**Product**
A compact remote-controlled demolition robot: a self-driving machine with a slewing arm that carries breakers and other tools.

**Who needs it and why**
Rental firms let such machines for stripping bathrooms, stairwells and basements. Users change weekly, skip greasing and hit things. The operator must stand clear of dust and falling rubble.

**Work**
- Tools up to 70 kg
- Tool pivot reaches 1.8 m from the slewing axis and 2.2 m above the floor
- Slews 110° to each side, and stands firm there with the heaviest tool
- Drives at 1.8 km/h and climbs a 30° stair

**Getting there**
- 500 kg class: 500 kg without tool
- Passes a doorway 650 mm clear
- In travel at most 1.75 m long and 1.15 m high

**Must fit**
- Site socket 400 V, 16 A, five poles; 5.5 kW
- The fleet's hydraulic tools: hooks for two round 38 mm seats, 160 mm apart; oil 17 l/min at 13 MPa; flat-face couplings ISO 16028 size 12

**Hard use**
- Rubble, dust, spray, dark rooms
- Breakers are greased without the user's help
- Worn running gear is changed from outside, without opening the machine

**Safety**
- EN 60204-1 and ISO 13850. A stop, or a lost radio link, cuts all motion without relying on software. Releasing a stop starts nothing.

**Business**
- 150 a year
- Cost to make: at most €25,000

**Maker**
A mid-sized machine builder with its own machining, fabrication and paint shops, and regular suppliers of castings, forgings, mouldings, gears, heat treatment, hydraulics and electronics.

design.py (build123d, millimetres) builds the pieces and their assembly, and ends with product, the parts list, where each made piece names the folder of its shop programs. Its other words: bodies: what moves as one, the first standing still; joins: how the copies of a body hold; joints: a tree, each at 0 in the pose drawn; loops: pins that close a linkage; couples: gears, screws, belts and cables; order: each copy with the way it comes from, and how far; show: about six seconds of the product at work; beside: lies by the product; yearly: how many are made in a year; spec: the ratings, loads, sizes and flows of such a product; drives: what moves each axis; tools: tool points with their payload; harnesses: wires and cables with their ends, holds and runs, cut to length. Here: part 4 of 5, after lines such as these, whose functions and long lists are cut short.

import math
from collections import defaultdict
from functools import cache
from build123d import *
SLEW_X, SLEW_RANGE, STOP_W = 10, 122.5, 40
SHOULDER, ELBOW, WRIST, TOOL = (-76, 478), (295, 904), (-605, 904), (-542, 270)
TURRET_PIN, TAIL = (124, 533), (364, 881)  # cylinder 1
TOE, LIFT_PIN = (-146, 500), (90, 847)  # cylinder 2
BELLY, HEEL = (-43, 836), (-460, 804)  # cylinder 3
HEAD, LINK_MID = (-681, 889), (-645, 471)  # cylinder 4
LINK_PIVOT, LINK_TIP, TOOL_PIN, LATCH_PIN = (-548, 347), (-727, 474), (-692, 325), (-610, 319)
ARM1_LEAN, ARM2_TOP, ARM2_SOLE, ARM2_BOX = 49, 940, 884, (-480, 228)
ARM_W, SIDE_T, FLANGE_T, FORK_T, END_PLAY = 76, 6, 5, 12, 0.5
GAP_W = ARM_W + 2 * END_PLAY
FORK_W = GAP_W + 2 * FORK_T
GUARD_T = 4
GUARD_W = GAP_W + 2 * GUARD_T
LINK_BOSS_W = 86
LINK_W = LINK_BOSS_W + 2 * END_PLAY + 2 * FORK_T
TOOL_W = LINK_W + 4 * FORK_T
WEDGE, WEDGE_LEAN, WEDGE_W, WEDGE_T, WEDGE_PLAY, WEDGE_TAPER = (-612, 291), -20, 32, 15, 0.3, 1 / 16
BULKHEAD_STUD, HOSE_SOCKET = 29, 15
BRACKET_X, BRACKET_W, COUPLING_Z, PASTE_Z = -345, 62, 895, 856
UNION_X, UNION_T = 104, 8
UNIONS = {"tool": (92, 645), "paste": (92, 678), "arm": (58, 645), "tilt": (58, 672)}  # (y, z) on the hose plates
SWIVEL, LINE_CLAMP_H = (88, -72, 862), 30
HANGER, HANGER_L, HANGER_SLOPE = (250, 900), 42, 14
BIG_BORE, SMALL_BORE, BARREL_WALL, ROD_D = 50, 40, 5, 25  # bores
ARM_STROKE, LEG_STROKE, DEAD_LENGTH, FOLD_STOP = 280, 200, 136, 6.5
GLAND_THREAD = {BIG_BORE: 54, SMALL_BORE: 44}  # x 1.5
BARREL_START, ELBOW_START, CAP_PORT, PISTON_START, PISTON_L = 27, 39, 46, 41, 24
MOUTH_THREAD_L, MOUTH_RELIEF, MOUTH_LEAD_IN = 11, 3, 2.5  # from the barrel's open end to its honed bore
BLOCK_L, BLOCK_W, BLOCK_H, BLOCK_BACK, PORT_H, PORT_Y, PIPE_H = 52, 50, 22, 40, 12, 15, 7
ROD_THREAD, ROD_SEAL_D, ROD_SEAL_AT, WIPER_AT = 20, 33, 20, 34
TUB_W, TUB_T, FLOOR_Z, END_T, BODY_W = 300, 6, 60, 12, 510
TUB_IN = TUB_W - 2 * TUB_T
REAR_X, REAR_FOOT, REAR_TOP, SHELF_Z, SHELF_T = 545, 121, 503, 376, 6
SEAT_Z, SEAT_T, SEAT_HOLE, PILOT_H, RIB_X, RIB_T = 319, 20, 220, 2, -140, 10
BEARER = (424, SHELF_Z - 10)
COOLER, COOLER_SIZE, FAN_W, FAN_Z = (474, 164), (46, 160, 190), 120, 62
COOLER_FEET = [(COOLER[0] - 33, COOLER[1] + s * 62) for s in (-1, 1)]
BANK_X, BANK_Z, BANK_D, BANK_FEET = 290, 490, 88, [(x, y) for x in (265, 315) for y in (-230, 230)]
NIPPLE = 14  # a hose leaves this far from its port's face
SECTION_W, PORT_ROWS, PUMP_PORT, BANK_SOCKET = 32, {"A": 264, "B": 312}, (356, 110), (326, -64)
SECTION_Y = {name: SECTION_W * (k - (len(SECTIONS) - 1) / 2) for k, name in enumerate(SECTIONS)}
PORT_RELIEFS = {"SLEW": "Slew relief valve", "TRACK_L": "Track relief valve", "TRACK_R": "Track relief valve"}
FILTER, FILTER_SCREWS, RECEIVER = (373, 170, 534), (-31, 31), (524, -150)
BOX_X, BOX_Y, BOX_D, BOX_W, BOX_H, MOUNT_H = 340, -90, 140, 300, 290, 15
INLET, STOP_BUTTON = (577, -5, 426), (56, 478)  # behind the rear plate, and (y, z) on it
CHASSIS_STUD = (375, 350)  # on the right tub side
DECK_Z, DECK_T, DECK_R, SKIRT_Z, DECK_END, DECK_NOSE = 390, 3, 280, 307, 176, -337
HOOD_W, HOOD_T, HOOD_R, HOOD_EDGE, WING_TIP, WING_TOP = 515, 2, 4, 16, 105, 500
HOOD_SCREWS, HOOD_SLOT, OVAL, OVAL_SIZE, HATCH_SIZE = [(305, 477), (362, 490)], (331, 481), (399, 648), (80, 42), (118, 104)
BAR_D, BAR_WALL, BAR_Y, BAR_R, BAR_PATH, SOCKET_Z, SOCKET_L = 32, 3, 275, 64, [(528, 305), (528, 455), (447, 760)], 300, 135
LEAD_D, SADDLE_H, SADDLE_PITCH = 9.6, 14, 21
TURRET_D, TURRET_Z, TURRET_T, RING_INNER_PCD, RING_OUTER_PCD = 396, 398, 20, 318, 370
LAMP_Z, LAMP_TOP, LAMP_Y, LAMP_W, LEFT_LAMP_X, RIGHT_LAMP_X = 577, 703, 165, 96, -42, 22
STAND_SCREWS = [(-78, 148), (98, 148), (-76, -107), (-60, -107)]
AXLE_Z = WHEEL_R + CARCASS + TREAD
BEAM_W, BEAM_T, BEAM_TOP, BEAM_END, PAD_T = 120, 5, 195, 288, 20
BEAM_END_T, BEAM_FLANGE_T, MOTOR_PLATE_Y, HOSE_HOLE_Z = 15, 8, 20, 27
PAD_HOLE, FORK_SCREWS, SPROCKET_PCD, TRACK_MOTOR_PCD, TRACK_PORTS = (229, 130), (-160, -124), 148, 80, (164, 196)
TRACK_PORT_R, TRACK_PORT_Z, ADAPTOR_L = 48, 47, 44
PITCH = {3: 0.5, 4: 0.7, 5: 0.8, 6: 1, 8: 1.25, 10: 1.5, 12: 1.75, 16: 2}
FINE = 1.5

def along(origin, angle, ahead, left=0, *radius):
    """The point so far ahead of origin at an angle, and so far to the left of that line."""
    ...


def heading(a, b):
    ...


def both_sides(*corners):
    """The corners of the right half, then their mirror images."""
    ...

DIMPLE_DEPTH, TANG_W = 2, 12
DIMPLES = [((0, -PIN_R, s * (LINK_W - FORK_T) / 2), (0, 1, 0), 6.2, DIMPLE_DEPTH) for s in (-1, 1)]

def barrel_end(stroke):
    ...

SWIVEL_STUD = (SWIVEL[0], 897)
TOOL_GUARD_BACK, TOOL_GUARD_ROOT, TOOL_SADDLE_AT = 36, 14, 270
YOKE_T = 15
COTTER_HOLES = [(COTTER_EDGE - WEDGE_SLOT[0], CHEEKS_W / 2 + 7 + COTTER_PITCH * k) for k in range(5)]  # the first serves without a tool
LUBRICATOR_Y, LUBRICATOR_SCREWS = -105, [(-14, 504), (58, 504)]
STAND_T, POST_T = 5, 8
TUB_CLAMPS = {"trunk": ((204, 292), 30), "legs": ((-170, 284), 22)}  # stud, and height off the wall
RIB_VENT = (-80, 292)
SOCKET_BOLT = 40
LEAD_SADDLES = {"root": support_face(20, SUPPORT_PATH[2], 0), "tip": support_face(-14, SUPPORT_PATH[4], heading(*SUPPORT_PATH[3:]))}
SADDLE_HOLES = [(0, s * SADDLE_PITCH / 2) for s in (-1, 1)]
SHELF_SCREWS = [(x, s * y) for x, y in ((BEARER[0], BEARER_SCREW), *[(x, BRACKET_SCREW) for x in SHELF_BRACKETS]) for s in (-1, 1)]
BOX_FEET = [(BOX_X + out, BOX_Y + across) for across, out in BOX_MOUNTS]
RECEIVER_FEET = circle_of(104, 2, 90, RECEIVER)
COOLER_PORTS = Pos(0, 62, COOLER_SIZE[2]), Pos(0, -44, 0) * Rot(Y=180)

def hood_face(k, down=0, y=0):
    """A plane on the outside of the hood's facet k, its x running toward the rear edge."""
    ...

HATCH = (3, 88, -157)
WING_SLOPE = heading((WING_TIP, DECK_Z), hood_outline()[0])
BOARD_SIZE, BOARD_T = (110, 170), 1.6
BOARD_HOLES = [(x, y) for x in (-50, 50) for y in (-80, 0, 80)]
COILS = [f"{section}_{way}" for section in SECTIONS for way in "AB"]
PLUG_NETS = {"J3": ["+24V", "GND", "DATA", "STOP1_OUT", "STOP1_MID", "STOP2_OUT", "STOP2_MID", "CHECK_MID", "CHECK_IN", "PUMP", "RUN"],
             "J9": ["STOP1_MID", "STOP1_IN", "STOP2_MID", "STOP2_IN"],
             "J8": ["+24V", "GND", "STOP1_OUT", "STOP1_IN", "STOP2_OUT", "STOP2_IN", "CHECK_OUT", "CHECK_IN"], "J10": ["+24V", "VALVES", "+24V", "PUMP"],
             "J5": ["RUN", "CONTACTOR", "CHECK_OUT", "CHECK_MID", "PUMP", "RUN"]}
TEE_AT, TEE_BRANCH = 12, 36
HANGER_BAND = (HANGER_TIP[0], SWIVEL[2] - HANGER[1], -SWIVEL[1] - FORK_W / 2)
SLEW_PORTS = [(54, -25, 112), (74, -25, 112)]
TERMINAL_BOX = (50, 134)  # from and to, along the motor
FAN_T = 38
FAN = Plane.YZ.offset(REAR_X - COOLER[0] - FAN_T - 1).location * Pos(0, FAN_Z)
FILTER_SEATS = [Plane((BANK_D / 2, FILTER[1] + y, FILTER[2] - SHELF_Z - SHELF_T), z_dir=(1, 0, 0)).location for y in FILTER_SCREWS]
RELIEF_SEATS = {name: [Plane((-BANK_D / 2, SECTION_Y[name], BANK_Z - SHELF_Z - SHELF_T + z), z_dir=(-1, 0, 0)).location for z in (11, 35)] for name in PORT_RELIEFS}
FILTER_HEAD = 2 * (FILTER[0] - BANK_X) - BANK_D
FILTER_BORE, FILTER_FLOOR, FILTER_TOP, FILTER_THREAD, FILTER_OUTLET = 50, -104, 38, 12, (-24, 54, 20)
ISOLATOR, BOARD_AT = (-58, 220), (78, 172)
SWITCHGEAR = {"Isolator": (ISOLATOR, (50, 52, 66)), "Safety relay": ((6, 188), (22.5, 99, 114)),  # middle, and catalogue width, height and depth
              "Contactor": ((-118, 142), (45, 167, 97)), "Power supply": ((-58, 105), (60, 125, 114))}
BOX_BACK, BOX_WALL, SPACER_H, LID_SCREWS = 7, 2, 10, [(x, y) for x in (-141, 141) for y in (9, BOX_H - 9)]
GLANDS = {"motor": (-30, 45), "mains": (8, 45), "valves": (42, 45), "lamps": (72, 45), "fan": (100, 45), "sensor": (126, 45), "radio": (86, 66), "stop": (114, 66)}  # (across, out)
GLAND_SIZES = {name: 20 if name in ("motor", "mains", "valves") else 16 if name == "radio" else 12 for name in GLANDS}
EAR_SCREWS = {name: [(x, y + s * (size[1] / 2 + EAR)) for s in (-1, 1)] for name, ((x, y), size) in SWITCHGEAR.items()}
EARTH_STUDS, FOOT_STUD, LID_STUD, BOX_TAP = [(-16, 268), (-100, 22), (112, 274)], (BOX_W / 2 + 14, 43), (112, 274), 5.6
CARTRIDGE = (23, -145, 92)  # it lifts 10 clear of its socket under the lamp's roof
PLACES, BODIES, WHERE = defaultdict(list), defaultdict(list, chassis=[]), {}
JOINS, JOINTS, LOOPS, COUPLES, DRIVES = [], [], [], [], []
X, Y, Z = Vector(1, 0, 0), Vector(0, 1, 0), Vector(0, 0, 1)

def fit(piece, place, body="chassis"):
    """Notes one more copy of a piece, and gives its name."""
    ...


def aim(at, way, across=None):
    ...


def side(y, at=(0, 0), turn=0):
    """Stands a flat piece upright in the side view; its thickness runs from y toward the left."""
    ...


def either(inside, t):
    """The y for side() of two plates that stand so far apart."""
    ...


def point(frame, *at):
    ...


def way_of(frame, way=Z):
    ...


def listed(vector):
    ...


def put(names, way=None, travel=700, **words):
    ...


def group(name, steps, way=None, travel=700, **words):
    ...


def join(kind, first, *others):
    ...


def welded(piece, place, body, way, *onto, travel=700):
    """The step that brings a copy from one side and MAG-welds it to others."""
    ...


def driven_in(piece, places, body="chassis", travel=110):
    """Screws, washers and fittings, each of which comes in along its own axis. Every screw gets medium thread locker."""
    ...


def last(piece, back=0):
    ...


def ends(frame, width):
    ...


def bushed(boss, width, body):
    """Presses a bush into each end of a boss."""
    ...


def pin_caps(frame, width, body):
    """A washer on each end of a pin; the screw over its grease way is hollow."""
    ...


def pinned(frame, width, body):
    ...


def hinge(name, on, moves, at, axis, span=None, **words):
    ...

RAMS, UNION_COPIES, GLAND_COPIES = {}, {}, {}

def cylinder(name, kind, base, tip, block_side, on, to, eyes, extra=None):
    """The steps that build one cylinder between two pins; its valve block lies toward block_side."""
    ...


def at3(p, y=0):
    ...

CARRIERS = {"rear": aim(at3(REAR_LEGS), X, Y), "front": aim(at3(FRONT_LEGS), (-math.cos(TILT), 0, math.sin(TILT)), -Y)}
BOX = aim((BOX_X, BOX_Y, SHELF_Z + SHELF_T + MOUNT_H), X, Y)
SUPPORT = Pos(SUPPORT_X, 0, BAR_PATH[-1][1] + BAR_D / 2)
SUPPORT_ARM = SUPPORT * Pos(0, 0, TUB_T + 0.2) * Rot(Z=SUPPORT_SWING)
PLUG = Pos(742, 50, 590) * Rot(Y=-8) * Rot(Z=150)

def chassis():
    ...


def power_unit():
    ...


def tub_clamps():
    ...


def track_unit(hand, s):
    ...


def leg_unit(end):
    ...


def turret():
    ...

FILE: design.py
def lamps():
    body, steps = "turret", []
    for left, x, y in ((True, LEFT_LAMP_X, -LAMP_Y), (False, RIGHT_LAMP_X, LAMP_Y)):
        seat, hand = Pos(x, y, LAMP_Z), "Left" if left else "Right"
        if left:
            stand = [put(fit("Lamp post", aim((-68, -160, TURRET_Z), X, Y), body)), welded("Lamp shelf", seat, body, Z, "Lamp post-1")]
        else:
            stand = [put(fit("Lamp bridge", seat, body)), *[welded("Lamp leg", Pos(SLEW_X, STAND_SCREWS[1][1], TURRET_Z) * Rot(Z=turn), body, -Z, "Lamp bridge-1") for turn in (0, 180)]]
        shelf, guard = "Lamp shelf-1" if left else "Lamp bridge-1", side(y, (x, LAMP_Z))
        stand += [welded(hand + " lamp wall", guard, body, Z, shelf), welded(hand + " lamp guard", guard, body, Z, shelf, hand + " lamp wall-1"),
                  put([fit("Work lamp", seat, body), fit("Lamp lens", seat, body)], -X),
                  *driven_in("Button screw M8x16", [seat * aim((0, 0, -STAND_T), -Z)], body)]
        steps += [*group(hand + " lamp", stand, Z), *driven_in("Cap screw M8x16", [Pos(*c, TURRET_Z + (POST_T if left else STAND_T)) for c in STAND_SCREWS if (c[1] < 0) == left], body, 40)]
    top = Pos(0, 0, TURRET_Z)
    return [*steps, put([fit("Lubricator", top, body), fit("Lubricator drive", top, body), fit("Grease cartridge", top * Pos(*CARTRIDGE), body)], path=[[12, 0, 0], [0, -400, 0]]),
            *driven_in("Cap screw M10x65", [aim(at3(c, -160), -Y) for c in LUBRICATOR_SCREWS], body)]


def arm_side(body, origin, width, s, pins):
    """One side of an arm, with its collars."""
    inside = width - 2 * SIDE_T
    plate = fit(body.capitalize() + " side", side(either(inside, SIDE_T)[s > 0], origin), body)
    steps = [put(plate), *[welded("Pin collar", side(either(inside - 2 * SIDE_T, SIDE_T)[s > 0], centre), body, Y * -s, plate) for centre in pins]]
    return steps if s > 0 else group(body + " left side", steps, -Y)


def box_arm(body, origin, bosses, pins):
    """Two sides with two flanges between them, and bosses through both."""
    title = body.capitalize()
    first, second = title + " side-1", title + " side-2"
    steps = [*arm_side(body, origin, ARM_W, 1, pins), *[welded(f"{title} {face}", side(0, origin), body, -Y, first) for face in ("front", "back")], *arm_side(body, origin, ARM_W, -1, pins)]
    join("weld", second, title + " front-1", title + " back-1")
    bushes = []
    for centre, width in bosses:
        steps.append(welded(f"Boss {width}", side(0, centre), body, Y, first, second))
        bushes += bushed(last(f"Boss {width}"), width, body)
    return steps, bushes


def arm():
    steps, bushes = box_arm("arm 1", SHOULDER, [(SHOULDER, ARM_W), (ELBOW, ARM_W)], (TOE, TAIL))
    for flange in ("Arm 1 front-1", "Arm 1 back-1"):
        join("weld", flange, last(f"Boss {ARM_W}", 1), last(f"Boss {ARM_W}"))
    y, z = UNIONS["tool"]
    steps += [welded("Hose plate", aim((UNION_X + UNION_T * (s < 0), s * y, z), X * s, Y * s), "arm 1", Y * s, plate) for s, plate in ((1, "Arm 1 side-1"), (-1, "Arm 1 side-2"))]
    for name, (y, z) in UNIONS.items():
        for s in (1,) if name == "paste" else (-1, 1):
            UNION_COPIES[name, s] = fit("Union" if name != "tool" else "Tool union" if s > 0 else "Tool tee", aim((UNION_X + UNION_T, s * y, z), X, -Z), "arm 1")
            bushes.append(put(UNION_COPIES[name, s], X, 110))
    hinge("arm 1", "turret", "arm 1", at3(SHOULDER), -Y, [-1, 84])

    order = [*group("cylinder 1", cylinder("cylinder 1", "Boom", at3(TURRET_PIN), at3(TAIL), -X, "turret", "arm 1", ("Wide eye", "Rod eye")), Z), *pinned(side(0, TURRET_PIN), FORK_W, "turret")]
    order += [*group("arm 1", steps + bushes, Z - X), *pinned(side(0, SHOULDER), FORK_W, "turret"), *pinned(side(0, TAIL), GAP_W, "arm 1"),
              *group("cylinder 2", cylinder("cylinder 2", "Boom", at3(TOE), at3(LIFT_PIN), X, "arm 1", "arm 2", ("Eye", "Rod eye")), Z - X), *pinned(side(0, TOE), GAP_W, "arm 1")]

    body, middle = "arm 2", sum(ARM2_BOX) / 2
    sides, pins = ["Arm 2 side-2", "Arm 2 side-1"], (BELLY, LIFT_PIN)
    steps = [*arm_side(body, ELBOW, GAP_W, 1, pins), *[welded("Arm 2 flange", Pos(middle, 0, z), body, -Y, sides[1]) for z in (ARM2_TOP - FLANGE_T, ARM2_SOLE)], *arm_side(body, ELBOW, GAP_W, -1, pins)]
    join("weld", sides[0], "Arm 2 flange-1", "Arm 2 flange-2")
    for s, y, plate, roof in zip((-1, 1), either(GAP_W, FORK_T), sides, ("Left coupling roof", "Right coupling roof")):
        steps += [welded("Rear fork", side(y, ELBOW), body, Y * s, plate), welded("Front fork", side(y, WRIST), body, Y * s, plate),
                  welded(roof, side(s * COUPLING_Y, (BRACKET_X, COUPLING_Z)), body, Y * s, last("Front fork"))]
    saddle = Pos(58, 0, ARM2_TOP)
    steps.append(put([fit("Lifting saddle", saddle, body), fit("Lifting ring", saddle * Pos(0, 0, 11) * Rot(Y=26), body)], Z))
    join("weld", "Lifting saddle-1", "Arm 2 flange-1")
    for kind, s, z in (("Tool", -1, COUPLING_Z), ("Tool", 1, COUPLING_Z), ("Paste", 1, PASTE_Z)):
        front, rear = ends(aim((BRACKET_X, s * COUPLING_Y, z), -X), GUARD_T)
        seated = rear * Pos(0, 0, BULKHEAD_STUD - GUARD_T - HOSE_SOCKET)
        steps += [put(fit(kind + " coupling", front, body), path=[[-BULKHEAD_STUD - 1, 0, 0], [0, s * 80, 0]]), *driven_in(kind + " bulkhead nut", [rear], body, 30), *driven_in(kind + " hose end", [seated], body, 30)]
    guides = driven_in("Line swivel", [side(-GAP_W / 2, SWIVEL_STUD)], body) + driven_in("Line clamp", [aim(at3(SWIVEL_STUD, GAP_W / 2), Y, X)], body)
    guides += driven_in("Hose hanger", [side(-FORK_W / 2, HANGER)], body) + driven_in("Hanger link", [aim(at3(HANGER, FORK_W / 2), Y, X) * Rot(Z=-2 * HANGER_SLOPE)], body)
    stirrup = side(0, BELLY, 152)
    order += [*group(body, steps, Z), *pinned(side(0, ELBOW), FORK_W, body), *pinned(side(0, LIFT_PIN), GAP_W, body), *guides,
              *group("cylinder 3", cylinder("cylinder 3", "Arm", at3(BELLY), at3(HEEL), Z, body, "arm 3", ("Eye", "Rod eye")), -X - Z * 0.15),
              *group("stirrup", [put(fit("Belly guard", stirrup, body)), welded("Belly wall", stirrup, body, Y, "Belly guard-1")], -X - Z, 150), *pinned(side(0, BELLY), GUARD_W, body)]
    JOINS.extend([[last("Taper sleeve", 1), "Belly guard-1", "press"], [last("Taper sleeve"), "Belly wall-1", "press"]])  # the sleeves spread in the stirrup's holes too
    hinge(body, "arm 1", body, at3(ELBOW), Y, [-2, 82])

    body = "arm 3"
    steps, bushes = box_arm(body, WRIST, [(WRIST, ARM_W), (LINK_PIVOT, LINK_BOSS_W), (TOOL, LINK_BOSS_W)], (HEEL, HEAD))
    steps += [welded("Heel disc", face, body, way_of(face), plate) for face, plate in zip(ends(side(0, HEEL, -90), ARM_W), ("Arm 3 side-2", "Arm 3 side-1"))]
    steps += [welded("Arm 3 cap", side(0, HEAD, heading(HEAD, WRIST)), body, Z, "Arm 3 side-1", "Arm 3 side-2")]
    order += [*group(body, steps + bushes, -X), *pinned(side(0, WRIST), FORK_W, "arm 2"), *pinned(side(0, HEEL), GUARD_W, body),
              *group("cylinder 4", cylinder("cylinder 4", "Arm", at3(HEAD), at3(LINK_MID), X, body, "side links", ("Eye", "Wide rod eye"), ("Guard yoke", Pos(0, 0, TOOL_SADDLE_AT - YOKE_T / 2) * Rot(Z=90))),
                     path=[[0, 0, -25], [-700, 0, 0]])]
    guard = RAMS["cylinder 4"]["frame"] * aim((0, 0, 0), -Y, Z)
    channel = [put(fit("Cylinder guard", guard, "cylinder 4 barrel")), *[welded("Guard ear", face, "cylinder 4 barrel", way_of(face), "Cylinder guard-1") for face in ends(guard, GUARD_W)]]
    order += [*group("cylinder guard", channel, -X), *pinned(side(0, HEAD), GUARD_W, body),
              *driven_in("Button screw M6x10", ends(guard * Pos(TOOL_SADDLE_AT, 8), GUARD_W), "cylinder 4 barrel")]
    hinge(body, "arm 2", body, at3(WRIST), Y, [-2, 105])

    slope = heading(LINK_TIP, TOOL_PIN)
    plate = fit("Push link web", side(0, along(LINK_TIP, slope, math.dist(LINK_TIP, TOOL_PIN) / 2), slope), "push link")
    link = [put(plate), *[welded("Push link eye", side(0, centre, slope + turn), "push link", Z * s, plate) for centre, turn, s in ((LINK_TIP, 0, 1), (TOOL_PIN, 180, -1))]]
    link += bushed("Push link eye-1", LINK_BOSS_W, "push link") + bushed("Push link eye-2", LINK_BOSS_W, "push link")
    plates = list(zip((-Y, Y), either(LINK_W - 2 * FORK_T, FORK_T), either(LINK_W, FORK_T)))
    order += [*[put(fit("Side link", side(y, LINK_PIVOT), "side links"), way, 60) for way, y, _ in plates], *pinned(side(0, LINK_PIVOT), LINK_W, "side links"), *pinned(side(0, LINK_MID), LINK_W, "side links"),
              *group("push link", link, -X), *pinned(side(0, LINK_TIP), LINK_W, "side links")]
    body = "tool mount"
    order += [*[put(fit("Mount plate", side(y, TOOL), body), way, 60) for way, y, _ in plates], *driven_in(f"Pin {TOOL_W:g}", [side(0, TOOL), side(0, TOOL_PIN)], body, 180),
              *[put(fit("Mount cheek", side(y, TOOL), body), way, 60) for way, _, y in plates], *driven_in("Button screw M8x20", ends(side(0, LATCH_PIN), LINK_W + 2 * FORK_T), body),
              *driven_in("Long sleeve", ends(side(0, TOOL), TOOL_W - 2 * FORK_T), body), *driven_in("Short sleeve", ends(side(0, TOOL_PIN), TOOL_W - FORK_T), body),
              *pin_caps(side(0, TOOL), TOOL_W, body), *pin_caps(side(0, TOOL_PIN), TOOL_W, body),
              *driven_in("Set screw M6x10", [side(0, centre) * aim(at, -Y) * Pos(0, 0, 10 - DIMPLE_DEPTH) for centre in (TOOL, TOOL_PIN) for at, *_ in DIMPLES], body, 30)]
    wedge = Pos(at3(WEDGE)) * Rot(Y=-WEDGE_LEAN)
    order += [put(fit("Tool wedge", wedge, body), -Y, 200), *driven_in("Spring cotter", [wedge * Pos(*COTTER_HOLES[0]) * Rot(Z=180)], body, 60)]
    join("snap", "Spring cotter-1", "Tool wedge-1")
    hinge("tool tilt", "arm 3", body, at3(TOOL), -Y, [-3, 166])
    hinge("side links", "arm 3", "side links", at3(LINK_PIVOT), -Y, [-3, 124])
    hinge("push link", "side links", "push link", at3(LINK_TIP), Y, [-2, 36])
    LOOPS.append({"between": ["push link", body], "at": listed(at3(TOOL_PIN)), "axis": [0, 1, 0]})
    return order


COUPLING_Y = (FORK_W + BRACKET_W) / 2


def under_hood():
    top = SHELF_Z + SHELF_T
    wall, door = BOX * Pos(0, 0, BOX_BACK), BOX * Pos(0, 0, BOX_D)
    board = wall * Pos(*BOARD_AT, SPACER_H)
    for name, (across, out) in GLANDS.items():
        GLAND_COPIES[name] = fit({20: "Cable gland", 16: "Medium gland", 12: "Small gland"}[GLAND_SIZES[name]], BOX * aim((across, 0, out), -Y))
    box = [put(fit("Electrical box", BOX)), put(GLAND_COPIES.values(), -Z, 30)]
    for piece, (at, _) in SWITCHGEAR.items():
        box += driven_in(piece, [wall * Pos(*at)], travel=200) + driven_in("Cap screw M4x8", [wall * Pos(*c, 3) for c in EAR_SCREWS[piece]], travel=200)
    box += [*driven_in("Earth stud", [wall * Pos(*c) for c in EARTH_STUDS], travel=200), put(fit("Control board", board), X), *driven_in("Cap screw M3x8", [board * Pos(*c, BOARD_T) for c in BOARD_HOLES], travel=200)]
    lid = [put(fit("Box lid", door)), *driven_in("Isolator handle", [door * Pos(*ISOLATOR, BOX_WALL)]), *driven_in("Handle nut", [door * aim((*ISOLATOR, 0), -Z)]),
           *driven_in("Earth stud", [door * aim((*LID_STUD, -BOX_TAP), -Z)])]
    bank, cooler = Pos(BANK_X, 0, top), Pos(*COOLER, top)
    valves = [put(fit("Valve bank", bank)), put(fit("Return filter", Pos(*FILTER)), X), *driven_in("Cap screw M8x90", [bank * seat * Pos(0, 0, FILTER_HEAD) for seat in FILTER_SEATS])]
    for section, piece in PORT_RELIEFS.items():
        valves += driven_in(piece, [bank * seat for seat in RELIEF_SEATS[section]])
    return [*driven_in("Mains inlet", [Pos(*INLET)], travel=30), *driven_in("Stop button", [aim((REAR_X + END_T, *STOP_BUTTON), X)], travel=30),
            put(fit("Earth stud", aim(at3(CHASSIS_STUD, TUB_IN / 2), -Y)), path=[[0, -20, 0], [0, 0, 600]]), put(fit("Shelf bearer", Pos(BEARER[0], 0, BEARER[1])), Z),
            *driven_in("Cap screw M8x20", ends(side(0, BEARER), BODY_W)), put(fit("Shelf", Pos(0, 0, top)), Z),
            *driven_in("Sunk screw M8x20", [Pos(*c, top) for c in SHELF_SCREWS]), *driven_in("Rubber mount", [Pos(*c, top) for c in BOX_FEET]),
            put([fit("Oil cooler", cooler), fit("Cooler fan", cooler * FAN)], Z), *group("valve bank", valves, Z), put(fit("Radio receiver", Pos(*RECEIVER, top)), Z),
            *driven_in("Cap screw M6x12", [Pos(*c, top + 6) for c in BANK_FEET + COOLER_FEET + RECEIVER_FEET]), *group("electrical box", box, Z),
            *[put(fit("Cap screw M6x10", Pos(*c, top + MOUNT_H + 2 * BOX_WALL)), path=[[0, 0, 26], [BOX_X + BOX_D + 14 - c[0], 0, 0], [0, 0, 700]]) for c in BOX_FEET],
            *driven_in("Earth stud", [BOX * aim((FOOT_STUD[0], 6, FOOT_STUD[1]), Y)], travel=30),
            *group("lid", lid, path=[[26, 0, 0], [0, 0, 700]]), *driven_in("Cap screw M5x12", [door * Pos(*c, BOX_WALL) for c in LID_SCREWS], travel=40),
            *driven_in("Filter element", [Pos(*FILTER) * Pos(0, 0, FILTER_FLOOR)], travel=300), *driven_in("Filter cap", [Pos(*FILTER) * Pos(0, 0, FILTER_TOP)])]


def hood():
    body, skin = "chassis", fit("Hood skin", Pos())
    steps = [put(skin)]
    for s, hand in ((-1, "Left"), (1, "Right")):
        steps += [welded(hand + " hood side", side(s * HOOD_W / 2), body, Y * s, skin),
                  welded(hand + " hood wing", side(s * (HOOD_W / 2 - HOOD_T), (WING_TIP, DECK_Z), WING_SLOPE), body, -X, hand + " hood side-1")]
    for piece, place, panel in (*[("Oval trim", side(s * (HOOD_W - HOOD_T) / 2, OVAL), hand + " hood side-1") for s, hand in ((-1, "Left"), (1, "Right"))],
                                ("Hatch trim", hood_face(*HATCH).offset(-HOOD_T / 2).location, skin)):
        steps.append(put(fit(piece, place), in_place="wound"))  # a strip, pushed on round the edge
        join("clamp", last(piece), panel)
    bar = fit("Roll bar", Pos(BAR_PATH[0][0], 0, SOCKET_Z))
    hoop = [put(bar), welded("Support plate", SUPPORT, body, Z, bar), welded("Support skirt", SUPPORT, body, -Z, "Support plate-1"),
            put(fit("Cable support", SUPPORT_ARM, "cable support"), Z), welded("Support bush", SUPPORT, body, Z, "Support plate-1")]
    hinge("cable support", body, "cable support", SUPPORT_ARM.position, Z, slack=True)
    bolts = [ends(aim((BAR_PATH[0][0], s * BAR_Y, SOCKET_Z + SOCKET_BOLT), X), 40) for s in (-1, 1)]
    saddles = [SUPPORT_ARM * seat for seat in LEAD_SADDLES.values()]
    plug = [fit("Mains plug", PLUG, "cable support"), *[fit("Plug gland", end, "cable support") for end in ends(PLUG * Pos(0, 0, -99), 138)]]
    return [*group("hood", steps, Z), *driven_in("Button screw M6x10", [face for c in HOOD_SCREWS for face in ends(side(0, c), HOOD_W)]),
            *group("roll bar", hoop, Z), *driven_in("Cap screw M8x50", [b[0] for b in bolts], travel=60), *driven_in("Lock nut M8", [b[1] for b in bolts]), put(plug, X),
            *driven_in("Lead saddle", saddles, "cable support"), *driven_in("Cap screw M4x20", [seat * Pos(*c, SADDLE_H) for seat in saddles for c in SADDLE_HOLES], "cable support")]


def accessories():
    remote, charger = Pos(300, -398, 0) * Rot(Z=3), Pos(-160, -500, 0) * Rot(Z=14)
    unit = [fit("Remote case", remote), *[fit("Joystick", remote * Pos(x, -4, 88)) for x in (-102, 102)], fit("Remote stop", remote * Pos(0, -18, 96)),
            *[fit("Remote switch", remote * Pos(x, y, 96)) for x, y in both_sides((14, 30), (40, 30), (40, -2))], *[fit("Remote bail", remote * Rot(Z=turn) * Pos(150, 0, 60)) for turn in (0, 180)],
            fit("Remote belt", remote * Pos(80, -52, 0))]
    return [put(fit("Control lead", Pos(26, -520, 0)), Z), put(unit, Z), put([fit("Charger", charger), fit("Battery", charger * Pos(0, 10, 18))], Z), put(fit("Charger adapter", Pos(-268, -500, 0)), Z)]


ORDER = chassis() + track_unit("left", -1) + track_unit("right", 1) + power_unit() + tub_clamps() + leg_unit("rear") + turret() + leg_unit("front") + under_hood() + hood() + arm() + lamps() + accessories()

# ---------------------------------------------------------------- hoses and wiring
#
# Oil, 18 MPa, 20 l/min: pump > valve bank > filter > cooler > tank. One section and two hoses for each of slew, cylinders 1 to 4,
#   both tracks, the four legs and the tool; slew and tracks have port reliefs of 14.5 and 15 MPa.
#   Valves on the cylinders and motors, and the slew's brake, hold the axes. No encoders.
# 400 V, 11.7 A, from a 16 A socket: Mains lead > isolator > Links > contactor with its motor circuit breaker > Motor cable.
#   Box, lid, motor and chassis each have an earth wire on a stud of its own.
# 24 V, 4.6 A at most, from the power supply to J1. Behind the 2.5 A fuse F1:
#   24 valve coils, 0.3 A each, four at a time: J2, Valve cable      contactor coil, 0.2 A: J5, Contactor coil
#   receiver, 0.2 A: J3, Radio cable      safety relay, 0.1 A: J8, Relay inputs      oil switch: J6, Oil switch cable
#   Behind the 4 A fuse F2: two lamps, 1.5 A: J4, Lamp cables      fan, 1.3 A: J11, Fan cable
# Stop: the remote's stop or a lost link opens both of the receiver's relays. They lie in series with the stop button's contacts in the safety
#   relay's two channels, and it cuts the supply of all valve coils and of the contactor (J10, Relay outputs), whatever the controller does.
#   Releasing a stop starts nothing. The safety relay closes again only when the remote's reset switch is pressed and let go (the receiver's
#   reset relay, J3.8 and 9) while the mirror contact (J5.3 and 4) shows that the contactor has dropped. The contactor has then lost its holding
#   contact (J5.5 and 6), so the motor waits for the remote's start switch (start relay, J3.10 and 11). The controller reads the relay's output
#   (READY) and clears all its outputs when that drops.

HARNESSES, PORT_SLACK = [], {"A": 15, "B": 0}
MICRO, AIR = {"kind": "black hydraulic hose DN3, 40 MPa", "d": 6}, {"kind": "black oil-proof vent hose DN5", "d": 8}
THIN, THICK = {"kind": "black hydraulic hose DN5, 25 MPa", "d": 9}, {"kind": "black hydraulic hose DN10, 21 MPa", "d": 15}


def end(on, at, out, by="fitting", **words):
    return {"on": on, "by": by, "at": listed(at), "out": listed(out), **words}


def end_on(copy, at, out, by="fitting", **words):
    """An end, given in the measures of the piece that it is on."""
    return end(copy, point(WHERE[copy], *at), way_of(WHERE[copy], out), by, **words)


def held(copy, at, way=X, how="by"):
    return {how: copy, "at": listed(point(WHERE[copy], *at)), "along": listed(way_of(WHERE[copy], way))}


def led(s, *points):
    """Points on the left (-1) or the right (1)."""
    return [[x, s * y, z] for x, y, z in points]


def within(frame, *points):
    return [listed(point(frame, *p)) for p in points]


def harness(name, after, ends, holds, runs, cables=(), wires=()):
    HARNESSES.append({"name": name, **({"after": after} if after else {}), "ends": ends, "holds": holds, "runs": runs, "cables": list(cables), "wires": list(wires)})


def hose(size, first, second):
    return {**size, "from": first, "to": second}


def bank_port(section, row):
    return end("Valve bank-1", (PORT_ROWS[row], SECTION_Y[section], BANK_Z - NIPPLE), -Z)


def line_port(line, s):
    """The section and row that feed a hose on the left (-1) or the right (1). Arm cylinders and tool have a hose on each side: A on the left, B on the right."""
    hand = "LR"[s > 0]
    both = {"cylinder 1": "ARM1", "cylinder 2": "ARM2", "arm": "ARM3", "tilt": "TILT", "tool": "TOOL"}
    if line in both:
        return both[line], "AB"[s > 0]
    actuator, way = line.rsplit(" ", 1)
    return {"slew": "SLEW", "track": "TRACK_" + hand, "front leg": "LEG_F" + hand, "rear leg": "LEG_R" + hand}[actuator], "AB"[way in ("right", "back", "up")]


def ram_port(name, toward):
    """Of the two hose ends in a cylinder's valve block, the one on that side."""
    return end_on(max(RAMS[name]["ports"], key=lambda copy: WHERE[copy].position.dot(toward)), (0, 0, 26), Z)


def union(name, s, rear):
    return end_on(UNION_COPIES[name, s], (0, 0, ((-30, 44), (-34, 52))[name == "tool"][rear]), Z if rear else -Z)


def leg_hoses(which, hand, s):
    """The two ends on a leg's cylinder, each with its way from the window in the carrier."""
    ram, frame = f"{which} {hand} leg cylinder", CARRIERS[which]
    u, v = s * way_of(frame, X).Y, {"rear": 98, "front": 66}[which]  # over the motor, and under the filler neck
    for line, w, y in (("down", -PORT_Y, 28), ("up", PORT_Y, 14)):
        yield f"{which} leg {line}", ram_port(ram, way_of(frame) * w), within(frame, (u * y, v, -88), (u * (y + 2), v - 6, w - 42), (u * 66, 74, w - 3), (u * 120, 104, w), (u * 158, 184, w))


def riser(section, row, s):
    """The free length and way of a hose from its trunk's clamp up to the bank. Those that cross the machine do so under their own row of ports."""
    x, y = PORT_ROWS[row], SECTION_Y[section]
    (clamp_x, clamp_z), off = TUB_CLAMPS["trunk"]
    start = s * (TUB_IN / 2 - off)
    way = [[x + PORT_SLACK[row] - 12, round(start + (y - start) * 0.15), 332], [x, round(start + (y - start) * 0.85), 412]]
    line = [(clamp_x, start, clamp_z), *way, (x, y, BANK_Z - NIPPLE)]
    return [5 * round(sum(map(math.dist, line, line[1:])) / 5) + PORT_SLACK[row], *way]


def trunk(hand, s):
    """From the bank over the tank, up through the slew ring and out under the turret's cheek."""
    holds = {"clamp": held(hand.title() + " trunk clamp-1", (0, 0, TUB_CLAMPS["trunk"][1])), "fan": {"at": [149.2, s * 106, 297], "along": [1, s * 0.08, 0.12]},
             "fork": {"at": [0, s * 64, 656], "along": [1, 0, 0.15]}, "front clamp": held(f"Hose clamp-{1 + (s > 0)}", (0, 0, TUB_CLAMPS["legs"][1]))}
    lines = {"tool": (union("tool", s, False), 735, [(40, 62, 295), (-2, 34, 385), (-14, 62, 444), (-82, 84, 464), (-135, 86, 520), (-92, 90, 606), (10, 92, 642)]),
             "cylinder 1": (ram_port("cylinder 1", Y * s), 708, [(48, 44, 290), (30, 12, 385), (48, 14, 490), (92, 15, 560), (180, 15, 688)]),
             "cylinder 2": (ram_port("cylinder 2", Y * s), 710, [(35, 40, 285), (4, 10, 385), (14, 48, 464), (-10, 62, 535), (-24, 50, 610), (10, 22, 675)])}
    if s > 0:
        for way, port, y, length in zip(("left", "right"), SLEW_PORTS, (20, 32), (500, 490)):
            lines["slew " + way] = end_on("Slew motor-1", (*port[:2], port[2] - NIPPLE), -Z), length, [(40, 70 + y, 270), (-20, 20 + y, 280), (-5, y - 20, 335), (y, y - 8, 395), (y + 22, 30 + y, 440)]
    runs = [["clamp", 55, "fan"], *[["fan", length, *led(s, *way), name] for name, (_, length, way) in lines.items()], ["fan", 325, *led(s, (0, 112, 274)), "front clamp"]]
    ends = {name: line[0] for name, line in lines.items()}
    runs.append(["fan", 660, *led(s, (20, 52, 284), (-16, 14, 380), (-10, 44, 460), (-56, 70, 484), (-112, 66, 540), (-74, 64, 618)), "fork"])
    for name in ("arm", "tilt"):
        ends[name] = union(name, s, False)
        runs.append(["fork", 84, name])
    for (name, far, way), length in zip(leg_hoses("front", hand, s), (570, 620)):
        ends[name] = far
        runs.append(["front clamp", length, *led(s, (-262, 85, 272)), *way, name])
    cables = [hose(THICK if name == "tool" else THIN, name + " port", name) for name in ends]
    ports = {name + " port": bank_port(*line_port(name, s)) for name in ends}
    runs += [["clamp", *riser(*line_port(name, s), s), name + " port"] for name in ends]
    harness(hand.title() + " trunk", "@valve bank", ends | ports, holds, runs, cables)


def lone_hose(name, size, first, way, second, after="@valve bank"):
    """way: the free length, then the points that the fitter leads it by."""
    harness(name, after, {"a": first, "b": second}, {}, [["a", *way, "b"]], [hose(size, "a", "b")])


def chassis_hoses(hand, s):
    for line, k, length in (("ahead", 1, 680), ("back", -1, 690)):
        port = end_on(f"Port adaptor-{2 + s + (k < 0)}", (0, 0, ADAPTOR_L), Z)
        z = PAD_HOLE[1] + 8 * k
        way = led(s, (322 - 6 * k, 133, 375), (330 - 8 * k, 134, 270), (318 - 8 * k, 128, 186), (264, 112, z + 4), (230, 150, z), (228, 215, z), (BEAM_END - 4, 275, AXLE_Z + (HOSE_HOLE_Z - 2) * k), (BEAM_END + BEAM_END_T, 276, AXLE_Z + (HOSE_HOLE_Z + 1) * k))
        lone_hose(f"{hand.title()} track {line}", THIN, bank_port(*line_port("track " + line, s)), [length, *way], port)
    for (name, far, way), drop, y, length in zip(leg_hoses("rear", hand, s), ((306, 118, 376), (326, 96, 380)), (28, 14), (780, 775)):
        lone_hose(f"{hand.title()} {name}", THIN, bank_port(*line_port(name, s)), [length, *led(s, drop, (380, y + 58, 298), (480, y + 12, 300)), *way], far)


def arm_hoses(hand, s):
    barrel = RAMS["cylinder 3"]["barrel"]
    holds = {"tie": {"tie": barrel, "at": [-190, s * 22, 849], "along": [1, 0, 0.08]}}
    ends = {"arm": union("arm", s, True), "tilt": union("tilt", s, True), "cylinder 3": ram_port("cylinder 3", Y * s), "cylinder 4": ram_port("cylinder 4", Y * s)}
    runs = [["tie", 783, *led(s, (-50, 16, 868), (90, 16, 876), (170, 36, 852), (255, 58, 835), (312, 60, 760), (262, 58, 672)), "arm"],
            ["tie", 765, *led(s, (-50, 26, 868), (90, 26, 876), (160, 38, 848), (255, 49, 832), (304, 50, 762), (256, 54, 690)), "tilt"], ["tie", 136, "cylinder 3"],
            ["tie", 925, *led(s, (-250, 38, 815), (-272, 36, 720), (-345, 30, 660), (-412, 32, 725), (-418, 32, 812), (-470, 20, 850), (-570, 18, 842), (-618, 16, 780), (-618, 15, 680)), "cylinder 4"]]
    harness(hand.title() + " arm hoses", None, ends, holds, runs, [hose(THIN, "arm", "cylinder 3"), hose(THIN, "tilt", "cylinder 4")])


def tool_hoses():
    tail = lambda copy: end_on(copy, (0, 0, 66), Z)
    swivel = lambda s: end("Line swivel-1", Vector(SWIVEL) + X * 56 * s, X * s)
    harness("Tool loop", None, {"a": union("tool", -1, True), "b": swivel(1)}, {"hanger": held("Hose hanger-1", HANGER_BAND)},
            [["a", 480, [290, -88, 690], [358, -82, 790], [280, -76, 862], "hanger", 66, "b"]], [hose(THICK, "a", "b")])
    lone_hose("Paste line", MICRO, end("Lubricator-1", (42, -113, TURRET_Z + 132), Z),
              [640, [42, -92, 556], [42, -66, 510], [40, -40, 474], [30, 20, 462], [8, 66, 478], [-54, 90, 512], [-92, 100, 572], [-58, 96, 646], [10, 92, 674]], union("paste", 1, False), None)
    lone_hose("Lubricator feed", MICRO, end("Lubricator-1", (-30, -111, TURRET_Z + 132), Z), [290, [-18, -100, 590], [45, -90, 584], [100, -90, 566]],
              end_on("Tool tee-1", (TEE_BRANCH, 0, TEE_AT), X), None)
    lone_hose("Tool feed", THICK, swivel(-1), [304], tail("Tool hose end-1"), None)
    harness("Tool return", None, {"a": union("tool", 1, True), "b": tail("Tool hose end-2")}, {"clamp": held("Line clamp-1", (0, 0, LINE_CLAMP_H))},
            [["a", 550, [276, 96, 676], [326, 92, 775], [240, 76, 872], "clamp", 356, "b"]], [hose(THICK, "a", "b")])
    lone_hose("Tool paste", THIN, union("paste", 1, True), [840, [256, 102, 696], [298, 110, 775], [224, 96, 848], [60, 80, 876]], tail("Paste hose end-1"), None)


def pump_hoses():
    cooler = [end("Oil cooler-1", point(WHERE["Oil cooler-1"] * port, 0, 0, NIPPLE), way_of(port)) for port in COOLER_PORTS]
    lone_hose("Pressure line", THICK, end_on("Pressure elbow-1", (26, 0, 12), X), [390, [280, 114, 256], [352, 110, 330]], end("Valve bank-1", (*PUMP_PORT, BANK_Z - NIPPLE), -Z))
    lone_hose("Cooler line", THICK, end_on("Return filter-1", Vector(FILTER_OUTLET) + Z * NIPPLE, Z), [230, [410, 225, 655]], cooler[0])
    lone_hose("Tank line", THICK, cooler[1], [565, [472, 127, 200], [390, 120, 90]], end_on("Return union-1", (0, 0, 38), Z), "Oil cooler-1")


def vent_hoses():
    elbow = lambda k: end_on(f"Vent elbow-{k}", (26, 0, 10), X)
    lone_hose("Front vent", AIR, elbow(1), [200, [-196, -72, 268], [RIB_X + RIB_T / 2, *RIB_VENT], [-106, -70, 298]], end_on("Vent hose end-1", (0, 0, 16), Z), "Filler breather-1")
    lone_hose("Rear vent", AIR, elbow(2), [140, [-14, 2, 258], [-46, 20, 270]], elbow(3), "Filler breather-1")


PHASES = [("L1", "brown"), ("L2", "black"), ("L3", "grey")]
EARTH, FULL_LOAD, IN_BOX = ("PE", "green-yellow"), 11.7, "@electrical box"


def cable(kind, first, second, cores, amps, **words):
    return {"kind": kind, "from": first, "to": second, "cores": [[net, str(k), str(k), colour, amps * (net != "PE")] for k, (net, colour) in enumerate(cores, 1)], **words}


def terminals(unit, across, out, way, pitch=11):
    """A row on the top (1) or the underside (-1) of a unit, so far across from its middle."""
    (x, y), (_, height, _) = SWITCHGEAR[unit]
    return end(unit + "-1", point(BOX, x + across, y + way * height / 2, out), Z * way, "ferrule", row=[1, 0, 0], pitch=pitch)


def gland(name):
    return held(GLAND_COPIES[name], (0, 0, 8), Z)


def stripped(across, up):
    return {"by": "strip", "at": listed(point(BOX, across, up, GLANDS["mains"][1])), "along": [0, 0, 1]}


def earthed(k, out):
    return end(f"Earth stud-{k}", point(WHERE[f"Earth stud-{k}"], 0, 0, 10), out, "ring M5", row=listed(way_of(WHERE[f"Earth stud-{k}"])))


def plug(ref):
    """The contacts are latched into the housing once the cable is through its gland."""
    return {"board": "Control board-1", "ref": ref, "fitted_in_place": True}


def three_phase(first, second):
    return [[net, f"{first}.{k}", f"{second}.{k}", "2.5 mm2 " + colour, FULL_LOAD] for k, (net, colour) in enumerate(PHASES, 1)]


def power_wiring():
    lead = lambda first, second, kind="4x2.5 cable": [cable(kind, first, second, [*PHASES, EARTH], FULL_LOAD)]
    earth = [["PE", "strip.4", "earth.1", "2.5 mm2 green-yellow"]]
    # One unbroken lead from the plug to the isolator, gripped by two saddles and two glands
    ends = {"plug": end_on("Mains plug-1", (0, 0, -30), Z, "lead", fitted_in_place=True, after="Lead saddle-2"), "strip": stripped(-16, 160), "isolator": terminals("Isolator", 8, 45, 1), "earth": earthed(1, -Z)}
    holds = {name: held(f"Lead saddle-{k}", (0, 0, LEAD_D / 2)) for k, name in enumerate(LEAD_SADDLES, 1)} | {"inlet": held("Mains inlet-1", (0, 0, 10), Z), "gland": gland("mains")}
    runs = [["plug", 160, "tip", 192, *within(SUPPORT_ARM, (205, 0, 16)), "root"],
            {"via": ["root", 515, [530, 8, 818], [490, 0, 780], [500, -8, 722], [540, -22, 660], [570, -12, 540], "inlet"], "cover": "yellow spiral"},
            {"via": ["inlet", 325, [545, -8, 378], [480, -40, 338], [428, -72, 314], "gland"], "cover": "sleeve"}, ["gland", 175, "strip"],
            ["strip", 170, *within(BOX, (-14, 250, 45), (-32, 278, 45)), "isolator"], ["strip", 175, *within(BOX, (-18, 192, 82), (-23, 220, 66), (-23, 230, 24)), "earth"]]
    harness("Mains lead", IN_BOX, ends, holds, runs, lead("plug", "strip", "yellow 4x2.5 cable"), three_phase("strip", "isolator") + earth)

    ends = {"isolator": terminals("Isolator", -16, 45, 1), "contactor": terminals("Contactor", 0, 45, 1)}
    harness("Links", IN_BOX, ends, {}, [["isolator", 100, *within(BOX, (-96, 278, 45)), "contactor"]], wires=three_phase("isolator", "contactor"))
    ends = {"contactor": terminals("Contactor", 0, 88, 1), "supply": terminals("Power supply", -20, 104, 1)}
    harness("Supply feed", IN_BOX, ends, {}, [["contactor", 135, *within(BOX, (-100, 256, 94), (-80, 225, 102)), "supply"]], wires=[[*wire[:4], 0.6] for wire in three_phase("contactor", "supply")[:2]])

    ends = {"motor": end_on("Electric motor-1", (-24, 124, TERMINAL_BOX[1]), Z, "lead"), "strip": stripped(GLANDS["motor"][0], 8), "contactor": terminals("Contactor", 0, 45, -1), "earth": earthed(2, Y)}
    runs = [["motor", 210, [330, -44, 314], [376, -104, 328], "gland", 16, "strip"], ["strip", 125, *within(BOX, (-55, 30, 45), (-100, 26, 45)), "contactor"], ["strip", 135, *within(BOX, (-22, 40, 42), (-4, 30, 24), (-30, 20, 17)), "earth"]]
    harness("Motor cable", IN_BOX, ends, {"gland": gland("motor")}, runs, lead("motor", "strip"), three_phase("strip", "contactor") + earth)
    harness("Chassis earth", "Earth stud-6", {"box": earthed(6, Y), "chassis": earthed(5, Z)}, {}, [["box", 100, "chassis"]], wires=[["PE", "box.1", "chassis.1", "4 mm2 green-yellow"]])
    harness("Lid earth", IN_BOX, {"box": earthed(3, -Y), "lid": earthed(4, -Z)}, {}, [["box", 220, *within(BOX, (78, 274, 50), (96, 222, 92)), "lid"]], wires=[["PE", "box.1", "lid.1", "2.5 mm2 green-yellow"]])


def unit_cable(name, kind, unit, outside, entry, inside, ref, nets, amps):
    """From a unit through a gland to the board; outside and inside are each a free length and the points that it is led by."""
    colours = ("brown", "blue", "white", "green", "yellow", "grey", "pink", "red", "black", "violet", "orange")
    harness(name, IN_BOX, {"unit": unit, "board": plug(ref)}, {"gland": gland(entry)}, [["unit", *outside, "gland", inside[0], *within(BOX, *inside[1:]), "board"]],
            [cable(kind, "unit", "board", list(zip(nets, colours)), amps)])


def control_wiring():
    ends = {"supply": terminals("Power supply", 20, 104, 1), "board": plug("J1")}
    harness("24 V", IN_BOX, ends, {}, [["supply", 215, *within(BOX, (-34, 230, 106), (4, 262, 108), (40, 248, 80)), "board"]],
            wires=[["VIN", "supply.1", "board.1", "1 mm2 red", 4.6], ["GND", "supply.2", "board.2", "1 mm2 blue", 4.6]])
    for name, ref, unit, length, way, amps in (
            ("Contactor coil", "J5", terminals("Contactor", 0, 84, -1, 6), 255, [(36, 88, 62), (0, 34, 84), (-60, 24, 84), (-100, 24, 84)], 0.2),
            ("Relay inputs", "J8", terminals("Safety relay", 0, 66, 1, 5), 110, [(66, 250, 56), (30, 264, 66)], 0.1),
            ("Relay outputs", "J10", terminals("Safety relay", 0, 84, -1, 5), 156, [(34, 192, 60), (38, 150, 76), (22, 112, 84)], 1.2)):
        harness(name, IN_BOX, {"unit": unit, "board": plug(ref)}, {}, [{"via": ["board", length, *within(BOX, *way), "unit"], "cover": "ties"}],
                wires=[[net, f"board.{k}", f"unit.{k}", "AWG22 blue", amps] for k, net in enumerate(PLUG_NETS[ref], 1)])

    ends = {"bank": end("Valve bank-1", (*BANK_SOCKET, BANK_Z - NIPPLE), -Z, "lead"), "board": plug("J2")}
    cores = [[net, str(k), str(k), "white", 0.3] for k, net in enumerate(COILS, 1)] + [["VALVES", "25", "25", "red", 1.2]]
    harness("Valve cable", IN_BOX, ends, {"gland": gland("valves")}, [["bank", 295, [322, -64, 390], [348, -56, 334], "gland", 215, *within(BOX, (50, 60, 62), (60, 96, 104)), "board"]],
            [{"kind": "25x0.25 cable", "from": "bank", "to": "board", "cores": cores}])
    unit_cable("Radio cable", "12x0.25 cable", end_on("Radio receiver-1", (0, 26, 0), -Z, "lead"), [240, [510, -104, 340], [440, -30, 330]], "radio", [140, (84, 74, 70)], "J3", PLUG_NETS["J3"], 0.2)
    unit_cable("Stop cable", "4x0.34 cable", end_on("Stop button-1", (0, 0, -END_T), -Z, "lead"), [285, [504, 48, 440], [488, 36, 356], [432, 26, 334]], "stop", [155, (114, 86, 70)], "J9", PLUG_NETS["J9"], 0.1)
    unit_cable("Fan cable", "2x0.34 screened cable", end_on("Cooler fan-1", (-FAN_W / 2, -30, FAN_T / 2), -X, "lead"), [285, [520, 64, 380], [460, 56, 328], [402, 24, 330]], "fan", [130, (102, 70, 58)], "J11",
               ["+24V_AUX", "FAN"], 1.3)
    unit_cable("Oil switch cable", "2x0.34 screened cable", end_on("Oil thermostat-1", (0, 0, 14), Z, "lead"), [595, [300, -122, 88], [356, -124, 190], [350, -70, 288], [346, -4, 318]], "sensor",
               [135, (120, 70, 58)], "J6", ["OIL", "GND"], 0.01)

    cores = [("+24V_AUX", "brown"), ("LAMPS", "blue")]
    ends = {"board": plug("J4"), "splice": {"by": "splice", "at": [270, 0, 336], "along": [1, 0, 0]}}
    runs, cables = [["board", 135, *within(BOX, (78, 72, 66)), "gland", 140, [350, -8, 336], "splice"]], [cable("2x0.75 cable", "board", "splice", cores, 1.5)]
    for k, hand, way in ((1, "left", led(-1, (205, 30, 334), (180, 40, 311), (114, 40, 311), (40, 10, 312), (20, 20, 390), (24, 62, 470), (16, 84, 560), (22, 112, 610))), (2, "right", led(1, (205, 30, 334), (180, 40, 311), (114, 40, 311), (40, 10, 312), (20, 20, 390), (30, 60, 480), (70, 66, 565), (92, 125, 610)))):
        ends[hand] = end_on(f"Work lamp-{k}", (4, 0, 30), X, "lead")
        runs.append(["splice", 710 + 25 * k, *way, hand])
        cables.append(cable("2x0.75 robot cable", "splice", hand, cores, 0.75))
    harness("Lamp cables", IN_BOX, ends, {"gland": gland("lamps")}, runs, cables)


for pair in (("left", -1), ("right", 1)):
    trunk(*pair)
    chassis_hoses(*pair)
    arm_hoses(*pair)
tool_hoses()
pump_hoses()
vent_hoses()
power_wiring()
control_wiring()


# ---------------------------------------------------------------- parts list

S355, S235, DC01, C45, ALLOY, WEAR = "structural steel S355", "mild steel S235", "steel DC01", "steel C45", "alloy steel 42CrMo4", "wear steel 450 HB"
YELLOW, GREY, DARK, BLACK, BROWN, RED = "#f7b518 paint", "#aeb1b6 paint", "#4a4d52 paint", "#1c1c1e paint", "#7a5040 paint", "#dc3c2c paint"
ZINC, RUBBER, PLASTIC = "zinc steel", "black rubber", "black plastic"

MOTOR = "induction motor IEC 112M B5, 400 V 5.5 kW 11.7 A, 1450 rpm, with fan"
PUMP = "gear pump group 2, 14 cm3, 18 MPa, taper shaft, outlet in the flange, with suction pipe and strainer"
OIL_COOLER = "oil cooler 2 kW, 25 l/min, with shroud and fan 24 V 30 W, 280 m3/h"
TRACK_MOTOR = "orbital hydraulic wheel motor 160 cm3 with brake valve and cross-port relief 15 MPa, shaft 35 with taper 1:10, 330 N m"
SLEW_MOTOR = "orbital hydraulic motor SAE A 125 cm3 with spring-applied brake, holding valves and cross-port relief 14.5 MPa, splined, 250 N m"
SLEW_RING = "four-point ball slewing ring bearing 394 x 43, sealed, 95 internal teeth of module 3, two grease holes in the outer ring's face"
LIFTING_POINT = "weld-on lifting point, 1 t"
LAMP = "LED work lamp 24 V 18 W, IP67"
LUBRICATOR = "hydraulically driven breaker lubricator with paste cartridge"
MAINS_PLUG = "mains plug IEC 60309, the power inlet, with its coupler, 5 poles, 400 V 16 A"
REMOTE = "radio remote control with two joysticks, stop button, reset and start switches, and belt"
CHARGER = "charger with spare battery for the remote"


def thread(male, d, start, length, pitch=None, at=(0, 0)):
    return {"male": male, "d": d, "pitch": pitch or PITCH[d], "from": [*at, start], "to": [*at, start + length]}


def thread_in(face, d, depth, pitch=None):
    """A tapped hole in a face that doesn't look along z."""
    return {**thread(False, d, 0, 0, pitch), "from": listed(face.position), "to": listed(point(face, 0, 0, -depth))}


def made(material, finish, *threads):
    return {"material": material, "finish": finish, **({"threads": threads} if threads else {})}


def bought(name, finish=None, grams=None, *threads, **words):
    return {key: value for key, value in {"bought": name, "finish": finish, "grams": grams, "threads": threads, **words}.items() if value}


STUD = thread(True, 6, 0, -6)
BOX_THREADS = [*[{**thread(False, GLAND_SIZES[name], 0, 0, FINE), "from": [x, 0, out], "to": [x, 2 * BOX_WALL, out]} for name, (x, out) in GLANDS.items()],
               *[thread(False, 5, BOX_D, -12, at=c) for c in LID_SCREWS], *[thread(False, 5, BOX_BACK, -BOX_TAP, at=c) for c in EARTH_STUDS],
               {**thread(False, 5, 0, 0), "from": [FOOT_STUD[0], 0, FOOT_STUD[1]], "to": [FOOT_STUD[0], 6, FOOT_STUD[1]]},
               *[thread(False, 3, BOX_BACK + SPACER_H, -SPACER_H, at=(BOARD_AT[0] + x, BOARD_AT[1] + y)) for x, y in BOARD_HOLES],
               *[thread(False, 4, BOX_BACK, -BOX_TAP, at=c) for pair in EAR_SCREWS.values() for c in pair]]

PIECES = {
    "Tub side": made(S355, GREY),
    "Bulkhead": made(S355, GREY),
    "Front plate": made(S355, GREY),
    "Rear plate": made(S355, GREY),
    "Inlet bracket": made(S235, GREY),
    "Slew seat": made(S355, GREY),
    "Seat rib": made(S355, GREY),
    "Beam end": made(S355, GREY),
    "Jack plate": made(S355, GREY),
    "Motor plate": made(S355, GREY),
    "Motor sleeve": made(S355, GREY),
    "Fork cheek": made(S355, GREY),
    "Fork back": made(S355, GREY),
    "Fork rail": made(S355, GREY),
    "Carrier tie": made(S355, GREY),
    "Carrier neck": made(S355, GREY),
    "Turret plate": made(S355, GREY),
    "Turret cheek": made(S355, GREY),
    "Slew stop": made(S355, GREY),
    "Gear guard": made(DC01, GREY),
    "Pinion guard": made(DC01, GREY),
    "Toe floor": made(DC01, GREY),
    "Lubricator plate": made(S355, GREY),
    "Lamp post": made(S355, GREY),
    "Mount plate": made(S355, GREY),
    "Mount cheek": made(WEAR, GREY),
    "Tool wedge": made(WEAR, GREY),
    "Tub floor": made(S235, GREY),
    "Tank lid": made(S235, GREY),
    "Cleaning ring": made(S235, GREY),
    "Cleaning cover": made(S235, GREY),
    "Filler neck": made(S235, GREY),
    "Vent block": made(S235, GREY),
    "Screw cup": made(S235, GREY),
    "Deck post": made(S235, GREY),
    "Bar socket": made(S235, GREY),
    "Shelf": made(S235, GREY),
    "Shelf bearer": made(S235, GREY),
    "Shelf bracket": made(S235, GREY),
    "Wear pad": made(S235, GREY),
    "Beam cover": made(S235, GREY),
    "Left side plate": made(S355, GREY),
    "Left track beam": made(S355, GREY),
    "Left hood side": made(DC01, YELLOW),
    "Left hood wing": made(DC01, YELLOW),
    "Left lamp wall": made(S235, YELLOW),
    "Left lamp guard": made(S235, YELLOW),
    "Left coupling roof": made(S235, YELLOW),
    "Right side plate": made(S355, GREY),
    "Right track beam": made(S355, GREY),
    "Right hood side": made(DC01, YELLOW),
    "Right hood wing": made(DC01, YELLOW),
    "Right lamp wall": made(S235, YELLOW),
    "Right lamp guard": made(S235, YELLOW),
    "Right coupling roof": made(S235, YELLOW),
    "Beam wall": made(S355, GREY),
    "Leg wall": made(S355, YELLOW),
    "Belly wall": made(S235, BLACK),
    "Front pad": made(S355, GREY),
    "Rear pad": made(S355, GREY),
    "Beam flange": made(S355, GREY),
    "Carrier inner plate": made(S355, GREY),
    "Carrier outer plate": made(S355, GREY),
    "Rear grille": made(S235, DARK),
    "Front cover": made(S235, GREY),
    "Leg boss": made(S355, GREY),
    "Arm 1 side": made(S355, YELLOW),
    "Arm 1 front": made(S355, YELLOW),
    "Arm 1 back": made(S355, YELLOW),
    "Arm 2 side": made(S355, YELLOW),
    "Arm 2 flange": made(S355, YELLOW),
    "Rear fork": made(S355, YELLOW),
    "Front fork": made(S355, YELLOW),
    "Arm 3 side": made(S355, YELLOW),
    "Arm 3 front": made(S355, YELLOW),
    "Arm 3 cap": made(S355, YELLOW),
    "Arm 3 back": made(S355, YELLOW),
    "Side link": made(S355, YELLOW),
    "Hose plate": made(S355, YELLOW),
    "Leg": made(S355, YELLOW),
    "Leg top": made(S355, YELLOW),
    "Leg collar": made(S355, YELLOW),
    "Pin collar": made(S355, YELLOW),
    "Heel disc": made(S355, DARK),
    "Leg guard": made(S235, YELLOW),
    "Lamp shelf": made(S235, YELLOW),
    "Lamp leg": made(S235, YELLOW),
    "Lamp bridge": made(S235, YELLOW),
    "Deck top": made(DC01, YELLOW),
    "Deck skirt": made(DC01, YELLOW),
    "Hood skin": made(DC01, YELLOW),
    "Foot cup": made(S355, BROWN),
    "Boss 76": made(S355, YELLOW),
    "Boss 86": made(S355, YELLOW),
    "Push link web": made(S355, DARK),
    "Push link eye": made(S355, YELLOW),
    "Cylinder guard": made(S235, BLACK),
    "Guard ear": made(S235, BLACK),
    "Belly guard": made(S235, BLACK),
    "Roll bar": made(S235, BLACK),
    "Support bush": made(S235, BLACK),
    "Guard yoke": made(S235, BLACK),
    "Guard saddle": made(S235, BLACK),
    "Support plate": made(S355, BLACK),
    "Support skirt": made(S235, BLACK),
    "Cable support": made(S355, GREY),
    "Idler": made(S355, BLACK),
    "Idler hub": made(S355, BLACK),
    "Roller": made(C45, BROWN),
    "Sprocket drum": made(ALLOY, BLACK),
    "Sprocket": made(WEAR, BLACK),
    "Idler axle": made(C45, ZINC),
    "Roller axle": made(C45, ZINC),
    "Wheel spacer": made(S355, ZINC),
    "Bell housing": made("aluminium 6061-T6", "aluminium"),
    "Slew pinion": made(ALLOY, "blackened steel"),
    "Control board": made("FR4", "green plastic"),
    "Pin 77": made(ALLOY, "steel"),
    "Pin 85": made(ALLOY, "steel"),
    "Pin 101": made(ALLOY, "steel"),
    "Pin 111": made(ALLOY, "steel"),
    "Pin 159": made(ALLOY, "steel"),
    "Base pin": made(ALLOY, "steel"),
    "Pin washer": made(C45, ZINC),
    "Hub washer": made(C45, ZINC),
    "Long sleeve": made(ALLOY, "blackened steel"),
    "Short sleeve": made(ALLOY, "blackened steel"),
    "Boom barrel": made(S355, GREY, thread(False, GLAND_THREAD[BIG_BORE], barrel_end(ARM_STROKE), -MOUTH_THREAD_L, FINE)),
    "Arm barrel": made(S355, BLACK, thread(False, GLAND_THREAD[SMALL_BORE], barrel_end(ARM_STROKE), -MOUTH_THREAD_L, FINE)),
    "Leg barrel": made(S355, BLACK, thread(False, GLAND_THREAD[SMALL_BORE], barrel_end(LEG_STROKE), -MOUTH_THREAD_L, FINE)),
    "Arm rod": made(S355, "chrome", thread(True, ROD_THREAD, -22, 18, FINE)),
    "Arm pipe": made(S235, DARK),
    "Leg rod": made(S355, "chrome", thread(True, ROD_THREAD, -22, 18, FINE)),
    "Leg pipe": made(S235, DARK),
    "Cap 50": made(S355, GREY),
    "Gland 50": made("ductile iron", "blackened steel", thread(True, GLAND_THREAD[BIG_BORE], 19, 9, FINE)),
    "Piston 50": made("ductile iron", "steel", thread(False, ROD_THREAD, 0, PISTON_L, FINE)),
    "Cap 40": made(S355, BLACK),
    "Gland 40": made("ductile iron", "blackened steel", thread(True, GLAND_THREAD[SMALL_BORE], 19, 9, FINE)),
    "Piston 40": made("ductile iron", "steel", thread(False, ROD_THREAD, 0, PISTON_L, FINE)),
    "Stop cap": made(S355, GREY),
    "Eye": made(S355, DARK),
    "Wide eye": made(S355, DARK),
    "Rod eye": made(S355, DARK),
    "Wide rod eye": made(S355, DARK),
    "Valve block": made(S355, DARK),
    "Elbow block": made(S355, DARK),
    "Gland ring 50": bought("ORING 46x2.5"),
    "Back-up ring 50": bought("PTFE back-up ring 46 x 50 x 1.4, scarf-cut", "white plastic", 1, material="PTFE", flexible=True),
    "Piston seal 50": bought("piston seal ISO 7425-1 50 x 39 x 4.2, PTFE on NBR, 40 MPa", RUBBER, 4, material="rubber NBR"),
    "Guide ring 50": bought("PTFE guide band 5.6 x 1.55, cut for a 50 bore", "brown plastic", 2, material="PTFE", flexible=True),
    "Gland ring 40": bought("ORING 36x2.5"),
    "Back-up ring 40": bought("PTFE back-up ring 36 x 40 x 1.4, scarf-cut", "white plastic", 1, material="PTFE", flexible=True),
    "Piston seal 40": bought("piston seal ISO 7425-1 40 x 29 x 4.2, PTFE on NBR, 40 MPa", RUBBER, 4, material="rubber NBR"),
    "Guide ring 40": bought("PTFE guide band 5.6 x 1.55, cut for a 40 bore", "brown plastic", 2, material="PTFE", flexible=True),
    "Rod seal": bought("U-ring rod seal 25 x 33 x 5.8, NBR, 25 MPa", RUBBER, 3, material="rubber NBR"),
    "Wiper": bought("wiper seal 25 x 33 x 5/8, NBR", RUBBER, 3, material="rubber NBR"),
    "Bush": bought("wrapped bronze bush ISO 3547 25 x 28 x 25, greased", "bronze", 27, material="phosphor bronze"),
    "Eye bush": bought("wrapped bronze bush ISO 3547 25 x 28 x 50, greased", "bronze", 54, material="phosphor bronze"),
    "Taper sleeve": bought("slit taper sleeve for an expanding pivot pin, 25 x 9.5", ZINC, 7),
    "Grease screw": bought("hollow countersunk screw M8 x 20 with cup grease nipple, for an expanding pivot pin", ZINC, 9, thread(True, 8, -5, -15)),
    "Grease nipple": bought("grease nipple DIN 71412 A M6", ZINC, 3, thread(True, 6, 0, -5.5)),
    "Spring cotter": bought("R-clip of spring wire, DIN 11024 size 4", ZINC, 12, material="spring steel", flexible=True),
    "Holding valve": bought("load-holding cartridge M14 x 1.5 with its NBR seals, pilot at the nose, relief 25 MPa", ZINC, 35, thread(True, 14, 0, -6, FINE)),
    "Bearing inner ring": bought("BEARING 6204"),
    "Bearing outer ring": bought("BEARING 6204"),
    "Rubber track": bought("rubber track belt 130 x 51 x 39, steel-corded", RUBBER, 9000, material="rubber NR"),
